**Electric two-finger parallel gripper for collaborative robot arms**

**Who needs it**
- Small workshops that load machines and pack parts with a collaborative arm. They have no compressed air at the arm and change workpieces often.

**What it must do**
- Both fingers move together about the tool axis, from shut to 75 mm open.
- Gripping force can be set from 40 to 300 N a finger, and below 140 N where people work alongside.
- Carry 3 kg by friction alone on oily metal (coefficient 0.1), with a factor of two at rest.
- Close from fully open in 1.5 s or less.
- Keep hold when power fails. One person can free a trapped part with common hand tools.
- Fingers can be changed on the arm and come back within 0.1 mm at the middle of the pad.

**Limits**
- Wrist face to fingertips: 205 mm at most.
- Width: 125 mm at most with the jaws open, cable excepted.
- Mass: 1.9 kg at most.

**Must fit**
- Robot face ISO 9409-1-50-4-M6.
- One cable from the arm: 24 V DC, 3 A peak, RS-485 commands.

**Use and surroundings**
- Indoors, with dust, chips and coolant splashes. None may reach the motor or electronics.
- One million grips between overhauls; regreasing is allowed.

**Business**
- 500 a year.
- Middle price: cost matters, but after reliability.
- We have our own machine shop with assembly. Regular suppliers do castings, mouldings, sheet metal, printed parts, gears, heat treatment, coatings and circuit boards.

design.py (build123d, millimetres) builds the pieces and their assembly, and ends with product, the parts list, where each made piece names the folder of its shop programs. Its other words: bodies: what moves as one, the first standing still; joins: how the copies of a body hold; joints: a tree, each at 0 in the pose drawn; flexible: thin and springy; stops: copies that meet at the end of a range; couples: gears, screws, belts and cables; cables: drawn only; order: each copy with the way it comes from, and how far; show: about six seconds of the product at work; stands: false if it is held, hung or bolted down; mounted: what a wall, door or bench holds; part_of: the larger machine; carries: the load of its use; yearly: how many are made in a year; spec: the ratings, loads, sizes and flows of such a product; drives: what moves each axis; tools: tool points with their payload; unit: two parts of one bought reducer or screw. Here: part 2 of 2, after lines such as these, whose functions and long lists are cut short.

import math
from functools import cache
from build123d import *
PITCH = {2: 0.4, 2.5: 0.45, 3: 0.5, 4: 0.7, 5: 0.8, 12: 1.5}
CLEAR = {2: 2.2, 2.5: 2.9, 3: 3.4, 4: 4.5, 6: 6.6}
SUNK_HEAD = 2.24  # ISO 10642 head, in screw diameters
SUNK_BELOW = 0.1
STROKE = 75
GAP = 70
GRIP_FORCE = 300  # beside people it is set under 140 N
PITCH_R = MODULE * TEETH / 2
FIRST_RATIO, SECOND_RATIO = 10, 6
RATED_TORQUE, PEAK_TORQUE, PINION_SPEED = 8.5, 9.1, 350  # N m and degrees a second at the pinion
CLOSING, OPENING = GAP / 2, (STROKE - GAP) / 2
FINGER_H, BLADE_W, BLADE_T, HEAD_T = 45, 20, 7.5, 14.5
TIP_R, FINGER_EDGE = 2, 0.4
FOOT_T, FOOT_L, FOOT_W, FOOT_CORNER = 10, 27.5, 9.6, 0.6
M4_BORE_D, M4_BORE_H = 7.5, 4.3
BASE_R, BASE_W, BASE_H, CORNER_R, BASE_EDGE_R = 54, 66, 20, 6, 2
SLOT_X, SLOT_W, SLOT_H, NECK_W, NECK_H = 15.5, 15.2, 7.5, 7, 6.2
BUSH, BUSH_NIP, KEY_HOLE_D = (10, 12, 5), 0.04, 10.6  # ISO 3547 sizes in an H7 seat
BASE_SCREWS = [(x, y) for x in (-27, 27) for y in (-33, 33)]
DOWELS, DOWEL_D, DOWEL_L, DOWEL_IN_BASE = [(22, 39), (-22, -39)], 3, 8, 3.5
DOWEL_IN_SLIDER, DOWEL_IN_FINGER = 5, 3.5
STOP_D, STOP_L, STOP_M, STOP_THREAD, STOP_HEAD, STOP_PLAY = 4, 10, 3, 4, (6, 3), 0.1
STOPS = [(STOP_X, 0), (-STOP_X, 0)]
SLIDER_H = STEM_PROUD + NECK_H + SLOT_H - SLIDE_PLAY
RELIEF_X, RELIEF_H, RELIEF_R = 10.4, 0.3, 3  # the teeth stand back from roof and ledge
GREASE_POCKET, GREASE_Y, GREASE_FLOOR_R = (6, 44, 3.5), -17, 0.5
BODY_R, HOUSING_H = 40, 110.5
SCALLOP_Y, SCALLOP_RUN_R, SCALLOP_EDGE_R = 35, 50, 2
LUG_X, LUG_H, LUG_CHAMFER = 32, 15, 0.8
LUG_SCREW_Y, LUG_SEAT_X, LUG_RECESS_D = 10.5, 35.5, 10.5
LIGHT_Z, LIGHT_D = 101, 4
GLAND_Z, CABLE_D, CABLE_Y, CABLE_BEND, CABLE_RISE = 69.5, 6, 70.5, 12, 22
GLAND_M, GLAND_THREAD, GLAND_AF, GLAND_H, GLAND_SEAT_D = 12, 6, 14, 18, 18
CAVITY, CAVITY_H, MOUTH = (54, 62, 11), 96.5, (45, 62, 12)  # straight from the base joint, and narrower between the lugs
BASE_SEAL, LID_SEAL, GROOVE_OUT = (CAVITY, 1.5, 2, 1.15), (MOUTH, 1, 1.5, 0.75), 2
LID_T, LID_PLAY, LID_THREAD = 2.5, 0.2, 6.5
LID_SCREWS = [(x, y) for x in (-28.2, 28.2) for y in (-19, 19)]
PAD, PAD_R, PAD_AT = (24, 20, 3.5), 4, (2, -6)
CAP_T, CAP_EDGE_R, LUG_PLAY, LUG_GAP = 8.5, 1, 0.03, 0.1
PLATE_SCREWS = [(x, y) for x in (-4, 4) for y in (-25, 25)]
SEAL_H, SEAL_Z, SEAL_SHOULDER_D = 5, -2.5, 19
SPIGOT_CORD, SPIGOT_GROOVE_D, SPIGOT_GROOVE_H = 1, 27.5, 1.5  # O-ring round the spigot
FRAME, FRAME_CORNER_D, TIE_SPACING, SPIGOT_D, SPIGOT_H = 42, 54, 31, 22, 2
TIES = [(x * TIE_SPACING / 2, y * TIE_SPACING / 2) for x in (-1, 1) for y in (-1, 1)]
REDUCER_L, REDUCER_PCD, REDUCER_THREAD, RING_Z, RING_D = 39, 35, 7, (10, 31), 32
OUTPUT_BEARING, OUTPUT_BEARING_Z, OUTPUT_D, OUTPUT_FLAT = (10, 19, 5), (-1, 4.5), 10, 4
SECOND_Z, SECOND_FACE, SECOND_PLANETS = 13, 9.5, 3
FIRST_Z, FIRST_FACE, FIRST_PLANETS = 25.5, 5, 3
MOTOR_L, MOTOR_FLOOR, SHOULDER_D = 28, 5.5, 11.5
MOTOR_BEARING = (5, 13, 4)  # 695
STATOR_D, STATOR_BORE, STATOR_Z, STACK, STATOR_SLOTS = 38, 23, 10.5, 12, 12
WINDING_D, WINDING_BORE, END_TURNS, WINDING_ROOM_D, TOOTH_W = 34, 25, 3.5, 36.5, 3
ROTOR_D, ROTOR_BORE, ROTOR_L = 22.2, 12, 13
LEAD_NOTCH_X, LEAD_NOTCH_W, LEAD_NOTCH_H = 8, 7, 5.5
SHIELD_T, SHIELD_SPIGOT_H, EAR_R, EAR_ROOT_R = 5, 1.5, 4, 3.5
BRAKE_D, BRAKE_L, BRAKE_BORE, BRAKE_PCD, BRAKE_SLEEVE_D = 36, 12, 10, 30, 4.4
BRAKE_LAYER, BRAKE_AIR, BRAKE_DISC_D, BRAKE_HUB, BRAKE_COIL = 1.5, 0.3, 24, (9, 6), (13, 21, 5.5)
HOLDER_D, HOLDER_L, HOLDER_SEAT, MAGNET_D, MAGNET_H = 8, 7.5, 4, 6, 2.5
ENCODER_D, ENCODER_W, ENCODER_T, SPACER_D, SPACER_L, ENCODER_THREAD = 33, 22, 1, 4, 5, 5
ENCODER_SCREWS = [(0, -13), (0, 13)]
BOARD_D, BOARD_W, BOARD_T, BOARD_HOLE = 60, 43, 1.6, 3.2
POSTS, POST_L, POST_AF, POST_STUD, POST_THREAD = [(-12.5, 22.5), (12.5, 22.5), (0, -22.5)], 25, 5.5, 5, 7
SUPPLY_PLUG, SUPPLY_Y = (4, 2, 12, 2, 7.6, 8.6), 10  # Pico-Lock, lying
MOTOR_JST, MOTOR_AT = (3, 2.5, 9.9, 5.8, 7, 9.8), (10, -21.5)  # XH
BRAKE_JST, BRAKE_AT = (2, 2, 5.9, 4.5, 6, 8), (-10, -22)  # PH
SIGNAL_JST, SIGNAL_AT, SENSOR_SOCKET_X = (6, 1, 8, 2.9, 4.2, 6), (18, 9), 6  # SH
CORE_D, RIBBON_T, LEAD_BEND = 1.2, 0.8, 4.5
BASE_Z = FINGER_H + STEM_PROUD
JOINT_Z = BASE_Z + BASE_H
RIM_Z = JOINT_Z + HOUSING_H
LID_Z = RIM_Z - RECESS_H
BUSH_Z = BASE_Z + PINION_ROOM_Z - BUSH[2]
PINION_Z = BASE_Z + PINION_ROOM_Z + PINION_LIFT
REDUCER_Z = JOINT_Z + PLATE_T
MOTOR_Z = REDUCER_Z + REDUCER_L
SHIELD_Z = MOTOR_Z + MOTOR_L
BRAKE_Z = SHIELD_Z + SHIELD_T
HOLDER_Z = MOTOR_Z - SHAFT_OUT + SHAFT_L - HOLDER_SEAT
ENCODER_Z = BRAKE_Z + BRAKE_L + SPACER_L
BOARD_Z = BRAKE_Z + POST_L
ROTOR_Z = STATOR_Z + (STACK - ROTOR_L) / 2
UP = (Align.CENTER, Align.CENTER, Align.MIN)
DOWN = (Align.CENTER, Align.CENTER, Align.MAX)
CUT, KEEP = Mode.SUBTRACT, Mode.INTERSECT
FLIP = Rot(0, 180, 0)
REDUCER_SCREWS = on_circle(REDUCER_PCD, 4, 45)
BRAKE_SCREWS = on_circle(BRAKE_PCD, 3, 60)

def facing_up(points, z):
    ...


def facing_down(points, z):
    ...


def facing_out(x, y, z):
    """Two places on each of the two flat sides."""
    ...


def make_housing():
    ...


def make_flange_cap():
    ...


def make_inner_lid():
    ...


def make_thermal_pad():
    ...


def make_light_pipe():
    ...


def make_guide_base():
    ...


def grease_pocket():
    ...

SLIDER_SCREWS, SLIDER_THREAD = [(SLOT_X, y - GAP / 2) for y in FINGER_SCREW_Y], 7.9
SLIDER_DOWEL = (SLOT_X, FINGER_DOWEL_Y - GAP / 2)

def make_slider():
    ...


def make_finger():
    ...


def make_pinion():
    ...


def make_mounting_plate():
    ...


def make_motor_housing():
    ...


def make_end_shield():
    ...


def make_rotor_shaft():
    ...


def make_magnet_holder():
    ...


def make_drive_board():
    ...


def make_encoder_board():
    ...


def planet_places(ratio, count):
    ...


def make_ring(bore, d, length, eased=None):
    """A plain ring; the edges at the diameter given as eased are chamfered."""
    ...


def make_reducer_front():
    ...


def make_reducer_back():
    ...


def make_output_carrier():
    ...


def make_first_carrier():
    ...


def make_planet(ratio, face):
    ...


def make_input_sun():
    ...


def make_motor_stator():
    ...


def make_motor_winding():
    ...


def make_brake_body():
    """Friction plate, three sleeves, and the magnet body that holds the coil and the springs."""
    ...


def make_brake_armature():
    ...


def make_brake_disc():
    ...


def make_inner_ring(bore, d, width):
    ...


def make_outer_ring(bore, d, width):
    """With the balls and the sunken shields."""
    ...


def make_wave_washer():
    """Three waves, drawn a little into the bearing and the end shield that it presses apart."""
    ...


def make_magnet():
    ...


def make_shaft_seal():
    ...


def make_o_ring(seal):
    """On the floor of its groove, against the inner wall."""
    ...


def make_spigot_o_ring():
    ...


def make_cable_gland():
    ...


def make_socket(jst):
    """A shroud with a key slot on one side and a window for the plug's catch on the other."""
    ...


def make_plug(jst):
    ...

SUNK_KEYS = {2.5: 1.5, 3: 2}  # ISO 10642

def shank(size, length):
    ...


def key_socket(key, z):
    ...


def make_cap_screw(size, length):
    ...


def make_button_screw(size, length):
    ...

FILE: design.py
def make_sunk_screw(size, length):
    with BuildPart() as screw:
        Cone(size / 2, SUNK_HEAD * size / 2, (SUNK_HEAD - 1) * size / 2, align=DOWN)
        add(shank(size, length))
        extrude(key_socket(SUNK_KEYS[size], 0), -0.45 * size, mode=CUT)
    return screw.part


def make_stop_pin():
    """z from the face of its shoulder."""
    with BuildPart() as pin:
        Cylinder(STOP_D / 2, STOP_L, align=UP)
        with Locations((0, 0, STOP_L)):
            Cylinder(STOP_HEAD[0] / 2, STOP_HEAD[1], align=UP)
        chamfer(pin.edges().sort_by(Axis.Z)[-1], 0.1 * STOP_M)
        add(shank(STOP_M, STOP_THREAD))
        extrude(key_socket(STOP_D / 2, STOP_L + STOP_HEAD[1]), -STOP_D / 2, mode=CUT)
    return pin.part


def make_grease():
    with BuildPart() as grease:
        extrude(grease_pocket(), GREASE_POCKET[2] - RELIEF_H)
        fillet(grease.edges().group_by(Axis.Z)[0], GREASE_FLOOR_R)
    return grease.part


def make_dowel():
    with BuildPart() as dowel:
        Cylinder(DOWEL_D / 2, DOWEL_L, align=UP)
        chamfer(dowel.edges().filter_by(GeomType.CIRCLE), 0.1 * DOWEL_D)
    return dowel.part


def make_standoff():
    with BuildPart() as post:
        extrude(key_socket(POST_AF, 0), POST_L)
        add(shank(3, POST_STUD))
        with Locations((0, 0, POST_L)):
            Hole(3 / 2, POST_THREAD)
    return post.part


# Where the connectors sit: one lying on the drive board, three under it, one lying under the encoder board
SUPPLY_LEAD_Z = BOARD_Z + BOARD_T + SUPPLY_PLUG[3] / 2
SUPPLY_PLACE = Pos(0, SUPPLY_Y, SUPPLY_LEAD_Z) * Rot(-90, 0, 0)
MOTOR_PLACE, BRAKE_PLACE = facing_down([MOTOR_AT, BRAKE_AT], BOARD_Z)
SENSOR_LEAD_Z = ENCODER_Z - SIGNAL_JST[3] / 2
SIGNAL_PLACES = [Pos(*SIGNAL_AT, BOARD_Z) * FLIP * Rot(0, 0, 90), Pos(SENSOR_SOCKET_X, 0, SENSOR_LEAD_Z) * Rot(0, 90, 0) * Rot(0, 0, -90)]

if __name__ == "__main__":
    slider, finger, grease, dowel, stop_pin, standoff = make_slider(), make_finger(), make_grease(), make_dowel(), make_stop_pin(), make_standoff()
    lug_screw, board_screw = make_button_screw(4, 10), make_button_screw(3, 6)
    base_screw, finger_screw, plate_screw = make_cap_screw(4, 25), make_cap_screw(4, 12), make_cap_screw(3, 12)
    tie_screw, brake_screw, encoder_screw = make_cap_screw(3, 40), make_cap_screw(2.5, 16), make_cap_screw(2, 10)
    reducer_screw, lid_screw = make_sunk_screw(3, 10), make_sunk_screw(2.5, 8)
    motor_outer, motor_inner = make_outer_ring(*MOTOR_BEARING), make_inner_ring(*MOTOR_BEARING)
    output_outer, output_inner = make_outer_ring(*OUTPUT_BEARING), make_inner_ring(*OUTPUT_BEARING)
    first_planet, second_planet = make_planet(FIRST_RATIO, FIRST_FACE), make_planet(SECOND_RATIO, SECOND_FACE)
    spacer, signal_socket, signal_plug = make_ring(CLEAR[2], SPACER_D, SPACER_L), make_socket(SIGNAL_JST), make_plug(SIGNAL_JST)
    jaws = [Rot(0, 0, 0), Rot(0, 0, 180)]
    motor_bearings = [Pos(0, 0, MOTOR_Z + MOTOR_FLOOR - MOTOR_BEARING[2]), Pos(0, 0, SHIELD_Z - SHIELD_SPIGOT_H)]
    output_bearings = [Pos(0, 0, REDUCER_Z + z) for z in OUTPUT_BEARING_Z]

    assembly = Compound(children=[
        Pos(0, 0, RIM_Z) * make_flange_cap(),  # Flange cap-1
        Pos(0, 0, JOINT_Z) * make_housing(),  # Housing-1
        Pos(0, 0, BASE_Z) * make_guide_base(),  # Guide base-1
        *[place * lug_screw for place in facing_out(LUG_SEAT_X, LUG_SCREW_Y, RIM_Z - LUG_H / 2)],  # Lug screw
        *[place * base_screw for place in facing_down(BASE_SCREWS, BASE_Z + M4_BORE_H)],  # Base screw
        *[place * dowel for place in facing_up(DOWELS, JOINT_Z - DOWEL_IN_BASE)],  # Dowel
        Pos(0, 0, JOINT_Z) * make_o_ring(BASE_SEAL),  # O-ring-1
        Pos(0, 0, LID_Z) * make_o_ring(LID_SEAL),  # Lid O-ring-1
        Pos(0, -BODY_R, JOINT_Z + LIGHT_Z) * Rot(90, 0, 0) * make_light_pipe(),  # Light pipe-1
        Pos(0, SCALLOP_Y - SUNK_BELOW, JOINT_Z + GLAND_Z) * Rot(-90, 0, 0) * make_cable_gland(),  # Cable gland-1
        *[jaw * Pos(0, 0, FINGER_H) * slider for jaw in jaws],  # Slider
        *[jaw * Pos(0, -GAP / 2, 0) * finger for jaw in jaws],  # Finger
        *[jaw * place * finger_screw for jaw in jaws for place in facing_down(SLIDER_SCREWS, FINGER_H - FOOT_T + M4_BORE_H)],  # Finger screw
        *[jaw * Pos(*SLIDER_DOWEL, FINGER_H + DOWEL_IN_SLIDER - DOWEL_L) * dowel for jaw in jaws],  # Finger dowel
        *[jaw * Pos(0, 0, FINGER_H + SLIDER_H - GREASE_POCKET[2]) * grease for jaw in jaws],  # Grease
        *[place * stop_pin for place in facing_down(STOPS, BASE_Z + NECK_H + SLOT_H)],  # Stop pin
        Pos(0, 0, BUSH_Z) * make_ring(BUSH[0], BUSH[1] + BUSH_NIP, BUSH[2], eased=BUSH[1] + BUSH_NIP),  # Pilot bush-1
        Pos(0, 0, PINION_Z) * make_pinion(),  # Pinion-1
        Pos(0, 0, JOINT_Z) * make_mounting_plate(),  # Mounting plate-1
        Pos(0, 0, JOINT_Z + SEAL_Z) * make_shaft_seal(),  # Shaft seal-1
        Pos(0, 0, JOINT_Z - SPIGOT_GROOVE_H + SPIGOT_CORD / 2) * make_spigot_o_ring(),  # Spigot O-ring-1
        *[place * plate_screw for place in facing_up(PLATE_SCREWS, REDUCER_Z)],  # Plate screw
        *[place * reducer_screw for place in facing_down(REDUCER_SCREWS, JOINT_Z + SUNK_BELOW)],  # Reducer screw
        Pos(0, 0, REDUCER_Z) * make_reducer_front(),  # Reducer front-1
        Pos(0, 0, REDUCER_Z + RING_Z[0]) * make_ring(RING_D, FRAME, RING_Z[1] - RING_Z[0]),  # Reducer ring-1
        Pos(0, 0, REDUCER_Z + RING_Z[1]) * make_reducer_back(),  # Reducer back-1
        *[place * output_outer for place in output_bearings],  # Output bearing outer
        *[place * output_inner for place in output_bearings],  # Output bearing inner
        Pos(0, 0, REDUCER_Z) * make_output_carrier(),  # Output carrier-1
        *[place * second_planet for place in facing_up(planet_places(SECOND_RATIO, SECOND_PLANETS), REDUCER_Z + SECOND_Z)],  # Second planet
        Pos(0, 0, REDUCER_Z + FIRST_Z) * make_first_carrier(),  # First carrier-1
        *[place * first_planet for place in facing_up(planet_places(FIRST_RATIO, FIRST_PLANETS), REDUCER_Z + FIRST_Z)],  # First planet
        Pos(0, 0, MOTOR_Z) * make_input_sun(),  # Input sun-1
        Pos(0, 0, MOTOR_Z) * make_motor_housing(),  # Motor housing-1
        Pos(0, 0, MOTOR_Z + STATOR_Z) * make_motor_stator(),  # Motor stator-1
        Pos(0, 0, MOTOR_Z + STATOR_Z) * make_motor_winding(),  # Motor winding-1
        Pos(0, 0, MOTOR_Z + ROTOR_Z) * make_ring(ROTOR_BORE, ROTOR_D, ROTOR_L, eased=ROTOR_BORE),  # Motor rotor-1
        Pos(0, 0, MOTOR_Z) * make_rotor_shaft(),  # Rotor shaft-1
        *[place * motor_outer for place in motor_bearings],  # Rotor bearing outer
        *[place * motor_inner for place in motor_bearings],  # Rotor bearing inner
        motor_bearings[1] * Pos(0, 0, MOTOR_BEARING[2]) * make_wave_washer(),  # Wave washer-1
        Pos(0, 0, SHIELD_Z) * make_end_shield(),  # End shield-1
        *[place * tie_screw for place in facing_up(TIES, BRAKE_Z)],  # Tie screw
        Pos(0, 0, BRAKE_Z) * make_brake_body(),  # Brake body-1
        Pos(0, 0, BRAKE_Z + 3 * BRAKE_LAYER + BRAKE_AIR) * make_ring(*BRAKE_COIL),  # Brake coil-1
        Pos(0, 0, BRAKE_Z + 2 * BRAKE_LAYER + BRAKE_AIR) * make_brake_armature(),  # Brake armature-1
        Pos(0, 0, BRAKE_Z + BRAKE_LAYER + BRAKE_AIR / 2) * make_brake_disc(),  # Brake disc-1
        *[place * brake_screw for place in facing_up(BRAKE_SCREWS, BRAKE_Z + BRAKE_L)],  # Brake screw
        Pos(0, 0, HOLDER_Z) * make_magnet_holder(),  # Magnet holder-1
        Pos(0, 0, HOLDER_Z + HOLDER_L - MAGNET_H) * make_magnet(),  # Magnet-1
        *[place * spacer for place in facing_up(ENCODER_SCREWS, BRAKE_Z + BRAKE_L)],  # Spacer
        Pos(0, 0, ENCODER_Z + ENCODER_T) * FLIP * make_encoder_board(),  # Encoder board-1
        *[place * encoder_screw for place in facing_up(ENCODER_SCREWS, ENCODER_Z + ENCODER_T)],  # Encoder screw
        *[place * standoff for place in facing_up(POSTS, BRAKE_Z)],  # Standoff
        Pos(0, 0, BOARD_Z + BOARD_T) * FLIP * make_drive_board(),  # Drive board-1
        *[place * board_screw for place in facing_up(POSTS, BOARD_Z + BOARD_T)],  # Board screw
        SUPPLY_PLACE * make_socket(SUPPLY_PLUG),  # Supply socket-1
        SUPPLY_PLACE * make_plug(SUPPLY_PLUG),  # Supply plug-1
        MOTOR_PLACE * make_socket(MOTOR_JST),  # Phase socket-1
        MOTOR_PLACE * make_plug(MOTOR_JST),  # Phase plug-1
        BRAKE_PLACE * make_socket(BRAKE_JST),  # Brake socket-1
        BRAKE_PLACE * make_plug(BRAKE_JST),  # Brake plug-1
        *[place * signal_socket for place in SIGNAL_PLACES],  # Signal socket
        *[place * signal_plug for place in SIGNAL_PLACES],  # Signal plug
        Pos(*PAD_AT, BOARD_Z + BOARD_T) * make_thermal_pad(),  # Thermal pad-1
        Pos(0, 0, LID_Z) * make_inner_lid(),  # Inner lid-1
        *[place * lid_screw for place in facing_up(LID_SCREWS, LID_Z + LID_T - SUNK_BELOW)],  # Lid screw
    ])


def copies(name, count):
    return [f"{name}-{k + 1}" for k in range(count)]


def made(folder, material, finish):
    return {"folder": folder, "material": material, "finish": finish}


def bought(name, material, finish, grams, threads=()):
    return {"bought": name, "material": material, "finish": finish, "grams": grams, **({"threads": threads} if threads else {})}


def thread(size, point, start, end, male=False):
    return {"male": male, "d": size, "pitch": PITCH[size], "from": [*point, start], "to": [*point, end]}


def put(names, way, travel):
    return {"put": [names] if isinstance(names, str) else names, "from": way, "travel": travel}


def group(name, first, *steps):
    return {"group": name, "steps": [{"put": [first]}, *steps]}


def lead(d, finish, *way):
    return {"d": d, "finish": finish, "through": [["frame", list(point), heading] for point, heading in way]}


def contacts(jst, at):
    """Where the wires enter a plug that hangs under the drive board."""
    return [(at[0] + (k - (jst[0] - 1) / 2) * jst[1], at[1], BOARD_Z - jst[5]) for k in range(jst[0])]


ABOVE, BELOW, FRONT, BACK, RIGHT, LEFT = [0, 0, 1], [0, 0, -1], [0, -1, 0], [0, 1, 0], [1, 0, 0], [-1, 0, 0]


def wiring():
    """The drive is wired in the open, and its leads stay within the board's outline, so that the housing passes over them."""
    inlet_y, inlet_z = CAVITY[1] / 2 - 1, JOINT_Z + GLAND_Z
    # The cable ends short of its plug at the wrist
    leads = [lead(CABLE_D, "black rubber", ((0, inlet_y, inlet_z), BACK), ((0, CABLE_Y - CABLE_BEND, inlet_z), BACK),
                  ((0, CABLE_Y, inlet_z + CABLE_BEND), ABOVE), ((0, CABLE_Y, inlet_z + CABLE_RISE), ABOVE))]
    # Its cores rise through the notch in the board, and plug in on top
    y = inlet_y - LEAD_BEND
    for (x, _, _), colour in zip(contacts(SUPPLY_PLUG, (0, 0)), ("green", "white", "black", "red")):
        bunched = x * CORE_D / SUPPLY_PLUG[1]
        leads.append(lead(CORE_D, f"{colour} plastic", ((bunched, inlet_y, inlet_z), FRONT), ((bunched, y, inlet_z + LEAD_BEND), ABOVE),
                          ((x, y, SUPPLY_LEAD_Z - LEAD_BEND), ABOVE), ((x, y - LEAD_BEND, SUPPLY_LEAD_Z), FRONT), ((x, SUPPLY_Y + SUPPLY_PLUG[5], SUPPLY_LEAD_Z), FRONT)))
    y, z = -FRAME / 2 - LEAD_BEND, MOTOR_Z + STATOR_Z + STACK + END_TURNS / 2
    for end, colour in zip(contacts(MOTOR_JST, MOTOR_AT), ("yellow", "green", "blue")):
        x = LEAD_NOTCH_X + (end[0] - MOTOR_AT[0]) / 2
        leads.append(lead(CORE_D, f"{colour} plastic", ((x, -math.sqrt((WINDING_D + 1) ** 2 / 4 - x**2), z), FRONT), ((x, -FRAME / 2, z), FRONT),
                          ((x, y, z + LEAD_BEND), ABOVE), (end, ABOVE)))
    z = BRAKE_Z + 3 * BRAKE_LAYER + BRAKE_COIL[2] / 2
    for end, colour in zip(contacts(BRAKE_JST, BRAKE_AT), ("black", "red")):
        x, y, _ = end
        leads.append(lead(CORE_D, f"{colour} plastic", ((x, -math.sqrt(BRAKE_D**2 / 4 - x**2), z), FRONT), ((x, y + LEAD_BEND, z), FRONT),
                          ((x, y, z + LEAD_BEND), ABOVE), (end, ABOVE)))
    x, z = BOARD_W / 2 - 1, SENSOR_LEAD_Z - LEAD_BEND
    leads.append(lead(RIBBON_T, "grey plastic", ((SENSOR_SOCKET_X + SIGNAL_JST[5], 0, SENSOR_LEAD_Z), RIGHT), ((x - LEAD_BEND, 0, SENSOR_LEAD_Z), RIGHT), ((x, 0, z), BELOW),
                      ((x, SIGNAL_AT[1] / 2, z - SIGNAL_AT[1] / 2), BACK), ((x, SIGNAL_AT[1], z), ABOVE), ((*SIGNAL_AT, BOARD_Z - SIGNAL_JST[5]), ABOVE)))
    return leads


REDUCER = "two-stage planetary reducer 42 mm, 60:1, case-hardened, 12 N m rated, 25 N m shock"  # its sun comes loose, for the motor's shaft
MOTOR = "frameless brushless motor 38 x 12, 24 V 70 W, 0.18 N m"
BRAKE = "spring-applied brake 36 x 12, 24 V 4 W, 0.16 N m"  # ordered with two M2 holes in its back; its armature stands released
ALLOY, STRONG_ALLOY = "aluminium 6061-T6", "aluminium 7075-T6"
OUTPUT_STAGE = ["Output carrier-1", *copies("Second planet", SECOND_PLANETS), *copies("Output bearing inner", 2)]
FIRST_STAGE = ["First carrier-1", *copies("First planet", FIRST_PLANETS)]
REDUCER_CASE = ["Reducer front-1", "Reducer ring-1", "Reducer back-1", *copies("Output bearing outer", 2)]
TRAVEL_PER_DEGREE = math.radians(PITCH_R)
SHUT, OPEN = CLOSING / TRAVEL_PER_DEGREE, -OPENING / TRAVEL_PER_DEGREE
GRIP_Z = 15
LOCKED = {
    "Guide base-1": [*copies("Stop pin", 2), *copies("Plate screw", 4)],
    "Housing-1": [*copies("Base screw", 4), *copies("Lug screw", 4)],
    "Slider-1": ["Finger screw-1", "Finger screw-2"],
    "Slider-2": ["Finger screw-3", "Finger screw-4"],
    "Reducer front-1": copies("Reducer screw", 4),
    "Reducer back-1": copies("Tie screw", 4),
    "End shield-1": [*copies("Brake screw", 3), *copies("Standoff", 3)],
    "Brake body-1": copies("Encoder screw", 2),
}

product = {
    "name": "Electric parallel gripper, 75 mm, 300 N",
    "yearly": 500,
    "pieces": {
        "Flange cap": made("flange_cap", ALLOY, "#222426 anodised aluminium"),
        "Housing": made("housing", ALLOY, "#6a6c70 anodised aluminium"),
        "Guide base": made("guide_base", STRONG_ALLOY, "#1d1f21 anodised aluminium"),
        "Slider": made("slider", "alloy steel 42CrMo4", "#3a3b3e blackened steel"),
        "Finger": made("finger", STRONG_ALLOY, "#2b2a29 anodised aluminium"),
        "Pinion": made("pinion", "case-hardening steel 16MnCr5", "blackened steel"),
        "Mounting plate": made("mounting_plate", ALLOY, "aluminium"),
        "Motor housing": made("motor_housing", ALLOY, "aluminium"),
        "End shield": made("end_shield", ALLOY, "aluminium"),
        "Rotor shaft": made("rotor_shaft", "stainless steel 303", "stainless steel"),
        "Magnet holder": made("magnet_holder", "brass C360", "brass"),
        "Inner lid": made("inner_lid", ALLOY, "aluminium"),
        "Thermal pad": made("thermal_pad", "silicone", "#8fa3b8 rubber"),  # soft ceramic-filled gap pad of 5 W/m K, self-adhesive on one side
        "Light pipe": made("light_pipe", "PC", "#38b6f0 plastic"),  # clear, and blue only by its lamp
        "Drive board": made("drive_board", "FR4", "green plastic"),
        "Encoder board": made("encoder_board", "FR4", "green plastic"),
        "Reducer front": bought(REDUCER, "aluminium", "aluminium", 30, [thread(3, p, 0, REDUCER_THREAD) for p in REDUCER_SCREWS]),
        "Reducer ring": bought(REDUCER, "steel", "blackened steel", 104),
        "Reducer back": bought(REDUCER, "aluminium", "aluminium", 28, [thread(3, p, REDUCER_L - RING_Z[1], 0) for p in TIES]),
        "Output bearing outer": bought(REDUCER, "steel", "steel", 4),
        "Output bearing inner": bought(REDUCER, "steel", "steel", 1.5),
        "Output carrier": bought(REDUCER, "steel", "steel", 32),
        "Second planet": bought(REDUCER, "steel", "steel", 8.5),
        "First carrier": bought(REDUCER, "steel", "steel", 16),
        "First planet": bought(REDUCER, "steel", "steel", 5.5),
        "Input sun": bought(REDUCER, "steel", "steel", 3.5),
        "Motor stator": bought(MOTOR, "steel", "steel", 42),
        "Motor winding": bought(MOTOR, "copper", "copper", 26),
        "Motor rotor": bought(MOTOR, "steel", "nickel", 26),
        "Brake body": bought(BRAKE, "steel", "zinc steel", 52, [thread(2, p, BRAKE_L, BRAKE_L - ENCODER_THREAD) for p in ENCODER_SCREWS]),

        "Brake coil": bought(BRAKE, "copper", "copper", 6),
        "Brake armature": bought(BRAKE, "steel", "steel", 10),
        "Brake disc": bought(BRAKE, "steel", "blackened steel", 4),
        "Rotor bearing outer": {"bought": "BEARING 695"},
        "Rotor bearing inner": {"bought": "BEARING 695"},
        "Wave washer": {**bought("wave washer 10.4 x 12.8 x 0.18, 1.5 free, 13 N at 1.0", "spring steel", "blackened steel", 0.06), "flexible": True},
        "Pilot bush": bought("self-lubricating polymer plain bush 10 x 12 x 5", "PA6-GF30", "dark grey plastic", 0.3),
        # It fills the sliders' pockets; the film on slots, racks, pinion and stop recesses is not drawn
        "Grease": bought("lithium-complex grease with PTFE, NLGI 2, 0.8 ml", "grease", "#d9c58b plastic", 0.7),
        "Shaft seal": bought("radial lip seal 10 x 22 x 5 NBR", "rubber NBR", "black rubber", 2),
        "O-ring": bought("O-ring 68 x 1.5 NBR", "rubber NBR", "black rubber", 0.5),
        "Lid O-ring": bought("O-ring 63 x 1 NBR", "rubber NBR", "black rubber", 0.2),
        "Spigot O-ring": bought("O-ring 25.5 x 1 NBR", "rubber NBR", "black rubber", 0.1),
        "Cable gland": bought("cable gland M12 x 1.5 for 3 to 6.5 mm, plated brass", "brass", "nickel", 13,
                              [thread(GLAND_M, (0, 0), 0, -GLAND_THREAD, True)]),  # one piece with its clamping insert and sealing ring
        "Magnet": {"bought": "MAGNET 6x2.5"},  # magnetised across its diameter
        "Supply socket": bought("Molex Pico-Lock 2.0 4-way socket 5 A", "PA6", "black plastic", 0.3),
        "Supply plug": bought("Molex Pico-Lock 2.0 4-way plug 5 A", "PA6", "black plastic", 0.2),
        "Phase socket": bought("JST B3B-XH-A socket 3 A", "PA6", "white plastic", 0.3),
        "Phase plug": bought("JST XHP-3 plug 3 A", "PA6", "white plastic", 0.3),
        "Brake socket": bought("JST B2B-PH-K socket 2 A", "PA6", "white plastic", 0.2),
        "Brake plug": bought("JST PHR-2 plug 2 A", "PA6", "white plastic", 0.1),
        "Signal socket": bought("JST SH 6-way socket 1 A", "PA6", "white plastic", 0.1),
        "Signal plug": bought("JST SHR-06V plug 1 A", "PA6", "white plastic", 0.1),
        "Standoff": bought("hexagon standoff M3 x 25, male-female", "aluminium", "aluminium", 2,
                           [thread(3, (0, 0), 0, -POST_STUD, True), thread(3, (0, 0), POST_L, POST_L - POST_THREAD)]),
        "Spacer": bought("spacer sleeve 2.2 x 4 x 5", "brass", "brass", 0.4),
        "Stop pin": bought("socket shoulder screw 4 x 10, M3 x 4, 12.9", "steel", "blackened steel", 1.8, [thread(STOP_M, (0, 0), 0, -STOP_THREAD, True)]),
        "Dowel": {"bought": "ISO2338 3x8"},
        "Finger dowel": {"bought": "ISO2338 3x8"},
        "Lug screw": {"bought": "ISO7380 M4x10", "finish": "blackened steel"},
        "Base screw": {"bought": "ISO4762 M4x25", "finish": "blackened steel"},
        "Finger screw": {"bought": "ISO4762 M4x12", "finish": "blackened steel"},
        "Plate screw": {"bought": "ISO4762 M3x12"},
        "Reducer screw": {"bought": "ISO10642 M3x10"},
        "Tie screw": {"bought": "ISO4762 M3x40"},
        "Brake screw": {"bought": "ISO4762 M2.5x16"},
        "Encoder screw": {"bought": "ISO4762 M2x10"},
        "Board screw": {"bought": "ISO7380 M3x6"},
        "Lid screw": {"bought": "ISO10642 M2.5x8"},
    },
    "bodies": {
        "frame": ["Flange cap-1", "Housing-1", "Guide base-1"],
        "jaw A": ["Slider-1", "Finger-1", "Finger screw-1", "Finger screw-2", "Finger dowel-1", "Grease-1"],
        "jaw B": ["Slider-2", "Finger-2", "Finger screw-3", "Finger screw-4", "Finger dowel-2", "Grease-2"],
        "pinion": ["Pinion-1", *OUTPUT_STAGE],
        "first stage": FIRST_STAGE,  # the planets of both stages also spin on their pins
        "rotor": ["Rotor shaft-1", "Motor rotor-1", "Input sun-1", "Brake disc-1", "Magnet holder-1", "Magnet-1", *copies("Rotor bearing inner", 2)],
    },
    "joins": [
        *[[name, "Guide base-1", "press"] for name in (*copies("Dowel", 2), "Pilot bush-1")],
        *[[pin, slider, "press"] for pin, slider in zip(copies("Finger dowel", 2), copies("Slider", 2))],
        ["Pinion-1", "Output carrier-1", "glue"],
        ["Shaft seal-1", "Mounting plate-1", "press"],
        ["Motor stator-1", "Motor housing-1", "glue"],
        ["Rotor bearing outer-1", "Motor housing-1", "press"],
        *[[name, "Rotor shaft-1", "press"] for name in copies("Rotor bearing inner", 2)],
        *[[name, "Rotor shaft-1", "glue"] for name in ("Motor rotor-1", "Input sun-1", "Magnet holder-1")],
        ["Magnet-1", "Magnet holder-1", "glue"],
        ["Light pipe-1", "Housing-1", "glue"],
        ["Thermal pad-1", "Drive board-1", "glue"],
        *[[f"{name} socket-1", "Drive board-1", "solder"] for name in ("Supply", "Phase", "Brake", "Signal")],
        # The plugs hold by friction and a shallow detent
        *[[f"{name} plug-1", f"{name} socket-1", "snap"] for name in ("Supply", "Phase", "Brake", "Signal")],
        ["Signal socket-2", "Encoder board-1", "solder"],
        ["Signal plug-2", "Signal socket-2", "snap"],
        # Medium-strength threadlocker, which a key undoes
        *[[screw, piece, "glue"] for piece, screws in LOCKED.items() for screw in screws],
    ],
    "joints": [
        {"name": "grip", "type": "hinge", "on": "frame", "moves": "pinion", "at": [0, 0, PINION_Z], "axis": ABOVE, "range": [OPEN, SHUT]},
        {"name": "jaw A", "type": "slide", "on": "frame", "moves": "jaw A", "at": [SLOT_X, 0, PINION_Z], "axis": BACK, "range": [-OPENING, CLOSING]},
        {"name": "jaw B", "type": "slide", "on": "frame", "moves": "jaw B", "at": [-SLOT_X, 0, PINION_Z], "axis": FRONT, "range": [-OPENING, CLOSING]},
        {"name": "first stage", "type": "hinge", "on": "frame", "moves": "first stage", "at": [0, 0, REDUCER_Z + FIRST_Z], "axis": ABOVE},
        {"name": "rotor", "type": "hinge", "on": "frame", "moves": "rotor", "at": [0, 0, MOTOR_Z + STATOR_Z], "axis": ABOVE},
    ],
    "stops": [
        {"joint": "grip", "at": OPEN, "between": ["Slider-1", "Stop pin-1"]},
        {"joint": "grip", "at": SHUT, "between": ["Finger-1", "Finger-2"]},
    ],
    "couples": [
        {"follows": "jaw A", "drive": "grip", "ratio": TRAVEL_PER_DEGREE, "between": ["Slider-1", "Pinion-1"]},
        {"follows": "jaw B", "drive": "grip", "ratio": TRAVEL_PER_DEGREE, "between": ["Slider-2", "Pinion-1"]},
        {"follows": "first stage", "drive": "grip", "ratio": SECOND_RATIO, "between": ["First carrier-1", "Output carrier-1"], "unit": True},
        {"follows": "rotor", "drive": "first stage", "ratio": FIRST_RATIO, "between": ["Input sun-1", "First carrier-1"], "unit": True},
    ],
    # 0.06 N m/A x 60 x 85% is 8.5 N m at 2.8 A and 9.1 at the 3 A limit; 3500 rpm is 350 degrees a second, a full stroke in 0.7 s
    # 300 N at each fingertip takes 7.1 N m (2.3 A) with friction of 0.12 in the greased slots; the rated torque covers 0.22, and the peak 0.26
    # The brake then holds the grip, and the current drops. It slips at 11 N m on the pinion, under the reducer's rating, so a key can open the jaws
    # The jaws slow to a quarter before the taught grip and before each end; a strike at full speed and current gives the reducer 23 N m
    # They therefore travel on low current until contact, and more slowly beside people
    "drives": [{"joint": "grip", "by": ["Motor stator-1", "Motor rotor-1"], "rated": RATED_TORQUE, "peak": PEAK_TORQUE, "speed": PINION_SPEED, "brake": True}],
    "tools": [{"on": "Finger-1", "at": [0, -GAP / 2, GRIP_Z], "payload_kg": 3}],
    # 24 V, 1 A running and 3 A peak: from the arm's tool outlet by the 6 mm cable to J1, then fuse, reverse-polarity diode and a 28 V surge diode
    # Above 28 V a chopper turns the braking energy, 0.18 J a stop, into heat; all parts on this rail bear 50 V or more
    # 3.3 V, 0.15 A: from the 65 V step-down converter, for the controller, transceiver, shunt amplifiers, lamp and encoder
    # Motor, 3 A peak: L6234 three-phase bridge (5 A), a shunt in each of two phases, J2, three 0.34 mm2 leads through the notch in the motor housing
    # Brake, 24 V 0.17 A: low-side switch with a freewheel diode, J3, two leads
    # Encoder, 3.3 V 15 mA: SPI to the controller, J4, six-way ribbon
    # Commands: RS-485 on the other two cores of the cable, with a TVS array at J1. Stop: the arm cuts tool power, the bridge goes dead and the brake closes
    # The bus capacitors then feed the controller for 0.1 s, in which it stores the rotor's turns and angle; it homes only if that angle has changed
    # While the controller is in reset, pull-down resistors keep the bridge, the chopper and the transmitter off and the brake shut
    "cables": wiring(),
    "order": [
        {"put": ["Guide base-1"]},
        put("Pilot bush-1", ABOVE, 30),
        put(copies("Dowel", 2), ABOVE, 15),
        group("slider A", "Slider-1", put("Finger dowel-1", BELOW, 10), put("Grease-1", ABOVE, 10)),
        put("@slider A", FRONT, 75),
        group("slider B", "Slider-2", put("Finger dowel-2", BELOW, 10), put("Grease-2", ABOVE, 10)),
        put("@slider B", BACK, 75),
        put(copies("Stop pin", 2), BELOW, 25),
        group("gearing", "Mounting plate-1",
              put("Shaft seal-1", ABOVE, 15),
              put("Spigot O-ring-1", BELOW, 10),
              put([*REDUCER_CASE, *OUTPUT_STAGE, *FIRST_STAGE], ABOVE, 35),
              put(copies("Reducer screw", 4), BELOW, 35),
              put("Pinion-1", BELOW, 25)),
        # Both sliders are held flush with the ends of the base, which times the racks; the pointed teeth turn the pinion into mesh
        put("@gearing", ABOVE, 35),
        put(copies("Plate screw", 4), ABOVE, 60),
        group("rotor", "Rotor shaft-1", put("Motor rotor-1", ABOVE, 40), put(["Rotor bearing outer-2", "Rotor bearing inner-2"], ABOVE, 25)),
        group("motor", "Motor housing-1",
              put(["Rotor bearing outer-1", "Rotor bearing inner-1"], ABOVE, 35),
              put(["Motor stator-1", "Motor winding-1"], ABOVE, 30),
              put("@rotor", ABOVE, 40),
              put("Wave washer-1", ABOVE, 20),
              put("End shield-1", ABOVE, 25),
              put("Input sun-1", BELOW, 10)),
        put("@motor", ABOVE, 20),
        put(copies("Tie screw", 4), ABOVE, 60),
        put(["Brake body-1", "Brake coil-1", "Brake armature-1", "Brake disc-1"], ABOVE, 20),
        put(copies("Brake screw", 3), ABOVE, 25),
        group("magnet", "Magnet holder-1", put("Magnet-1", ABOVE, 10)),
        put("@magnet", ABOVE, 15),
        put(copies("Spacer", 2), ABOVE, 10),
        group("encoder", "Encoder board-1", put("Signal socket-2", BELOW, 10), put("Signal plug-2", RIGHT, 15)),
        put("@encoder", ABOVE, 15),
        put(copies("Encoder screw", 2), ABOVE, 15),
        put(copies("Standoff", 3), ABOVE, 30),
        group("board", "Drive board-1", put([f"{name} socket-1" for name in ("Phase", "Brake", "Signal")], BELOW, 10), put("Supply socket-1", ABOVE, 10)),
        put("@board", ABOVE, 30),
        put(copies("Board screw", 3), ABOVE, 20),
        put("Phase plug-1", BELOW, 7),
        put("Brake plug-1", BELOW, 6),
        put("Signal plug-1", BELOW, 4),
        put("O-ring-1", ABOVE, 120),
        group("housing", "Housing-1", put("Light pipe-1", FRONT, 25), put("Cable gland-1", BACK, 30)),
        put("@housing", ABOVE, 120),
        put(copies("Base screw", 4), BELOW, 35),
        put("Supply plug-1", BACK, 6),
        put("Thermal pad-1", ABOVE, 15),
        put("Lid O-ring-1", ABOVE, 15),
        put("Inner lid-1", ABOVE, 15),
        put(copies("Lid screw", 4), ABOVE, 15),
        put(copies("Finger", 2), BELOW, 20),
        put(copies("Finger screw", 4), BELOW, 55),
        put("Flange cap-1", ABOVE, 25),
        put(["Lug screw-1", "Lug screw-2"], RIGHT, 20),
        put(["Lug screw-3", "Lug screw-4"], LEFT, 20),
    ],
    "show": [
        {"light": True, "seconds": 0.4},
        {"move": {"grip": OPEN}, "seconds": 0.4},
        {"move": {"grip": SHUT}, "seconds": 1.3},
        {"move": {"grip": OPEN}, "seconds": 1.3},
        {"move": {"grip": SHUT / 2}, "seconds": 1},
        {"move": {"grip": SHUT / 2}, "seconds": 0.7},
        {"move": {"grip": 0}, "seconds": 0.9},
    ],
    "carries": [{"on": copies("Finger", 2), "newtons": 30}],
    "stands": False,
    "mounted": ["Flange cap-1"],  # by four low-head M6 screws and a 6 mm pin that stay with the arm
    "part_of": "collaborative robot arm",
    "spec": {
        "grams": 1500,
        "size": [2 * BODY_R, 2 * BASE_R, RIM_Z + CAP_T],
        "mates": [["Flange cap-1", "PCD 50"]],
        "volts": 24,
        "watts": 24,
        # Each jaw takes half of the pinion's torque
        "work": [{"drive": "grip", "by": "motor", "out": jaw, "travel": STROKE / 2, "newtons": GRIP_FORCE, "rated": 1000 * RATED_TORQUE / 2} for jaw in ("jaw A", "jaw B")],
        "loads": [
            {"on": "Finger-1", "newtons": GRIP_FORCE, "way": FRONT, "at": [0, -GAP / 2, TIP_R]},
            {"on": "Finger-2", "newtons": GRIP_FORCE, "way": BACK, "at": [0, GAP / 2, TIP_R]},
            {"joint": "grip", "newton_metres": PEAK_TORQUE},
        ],
    },
}
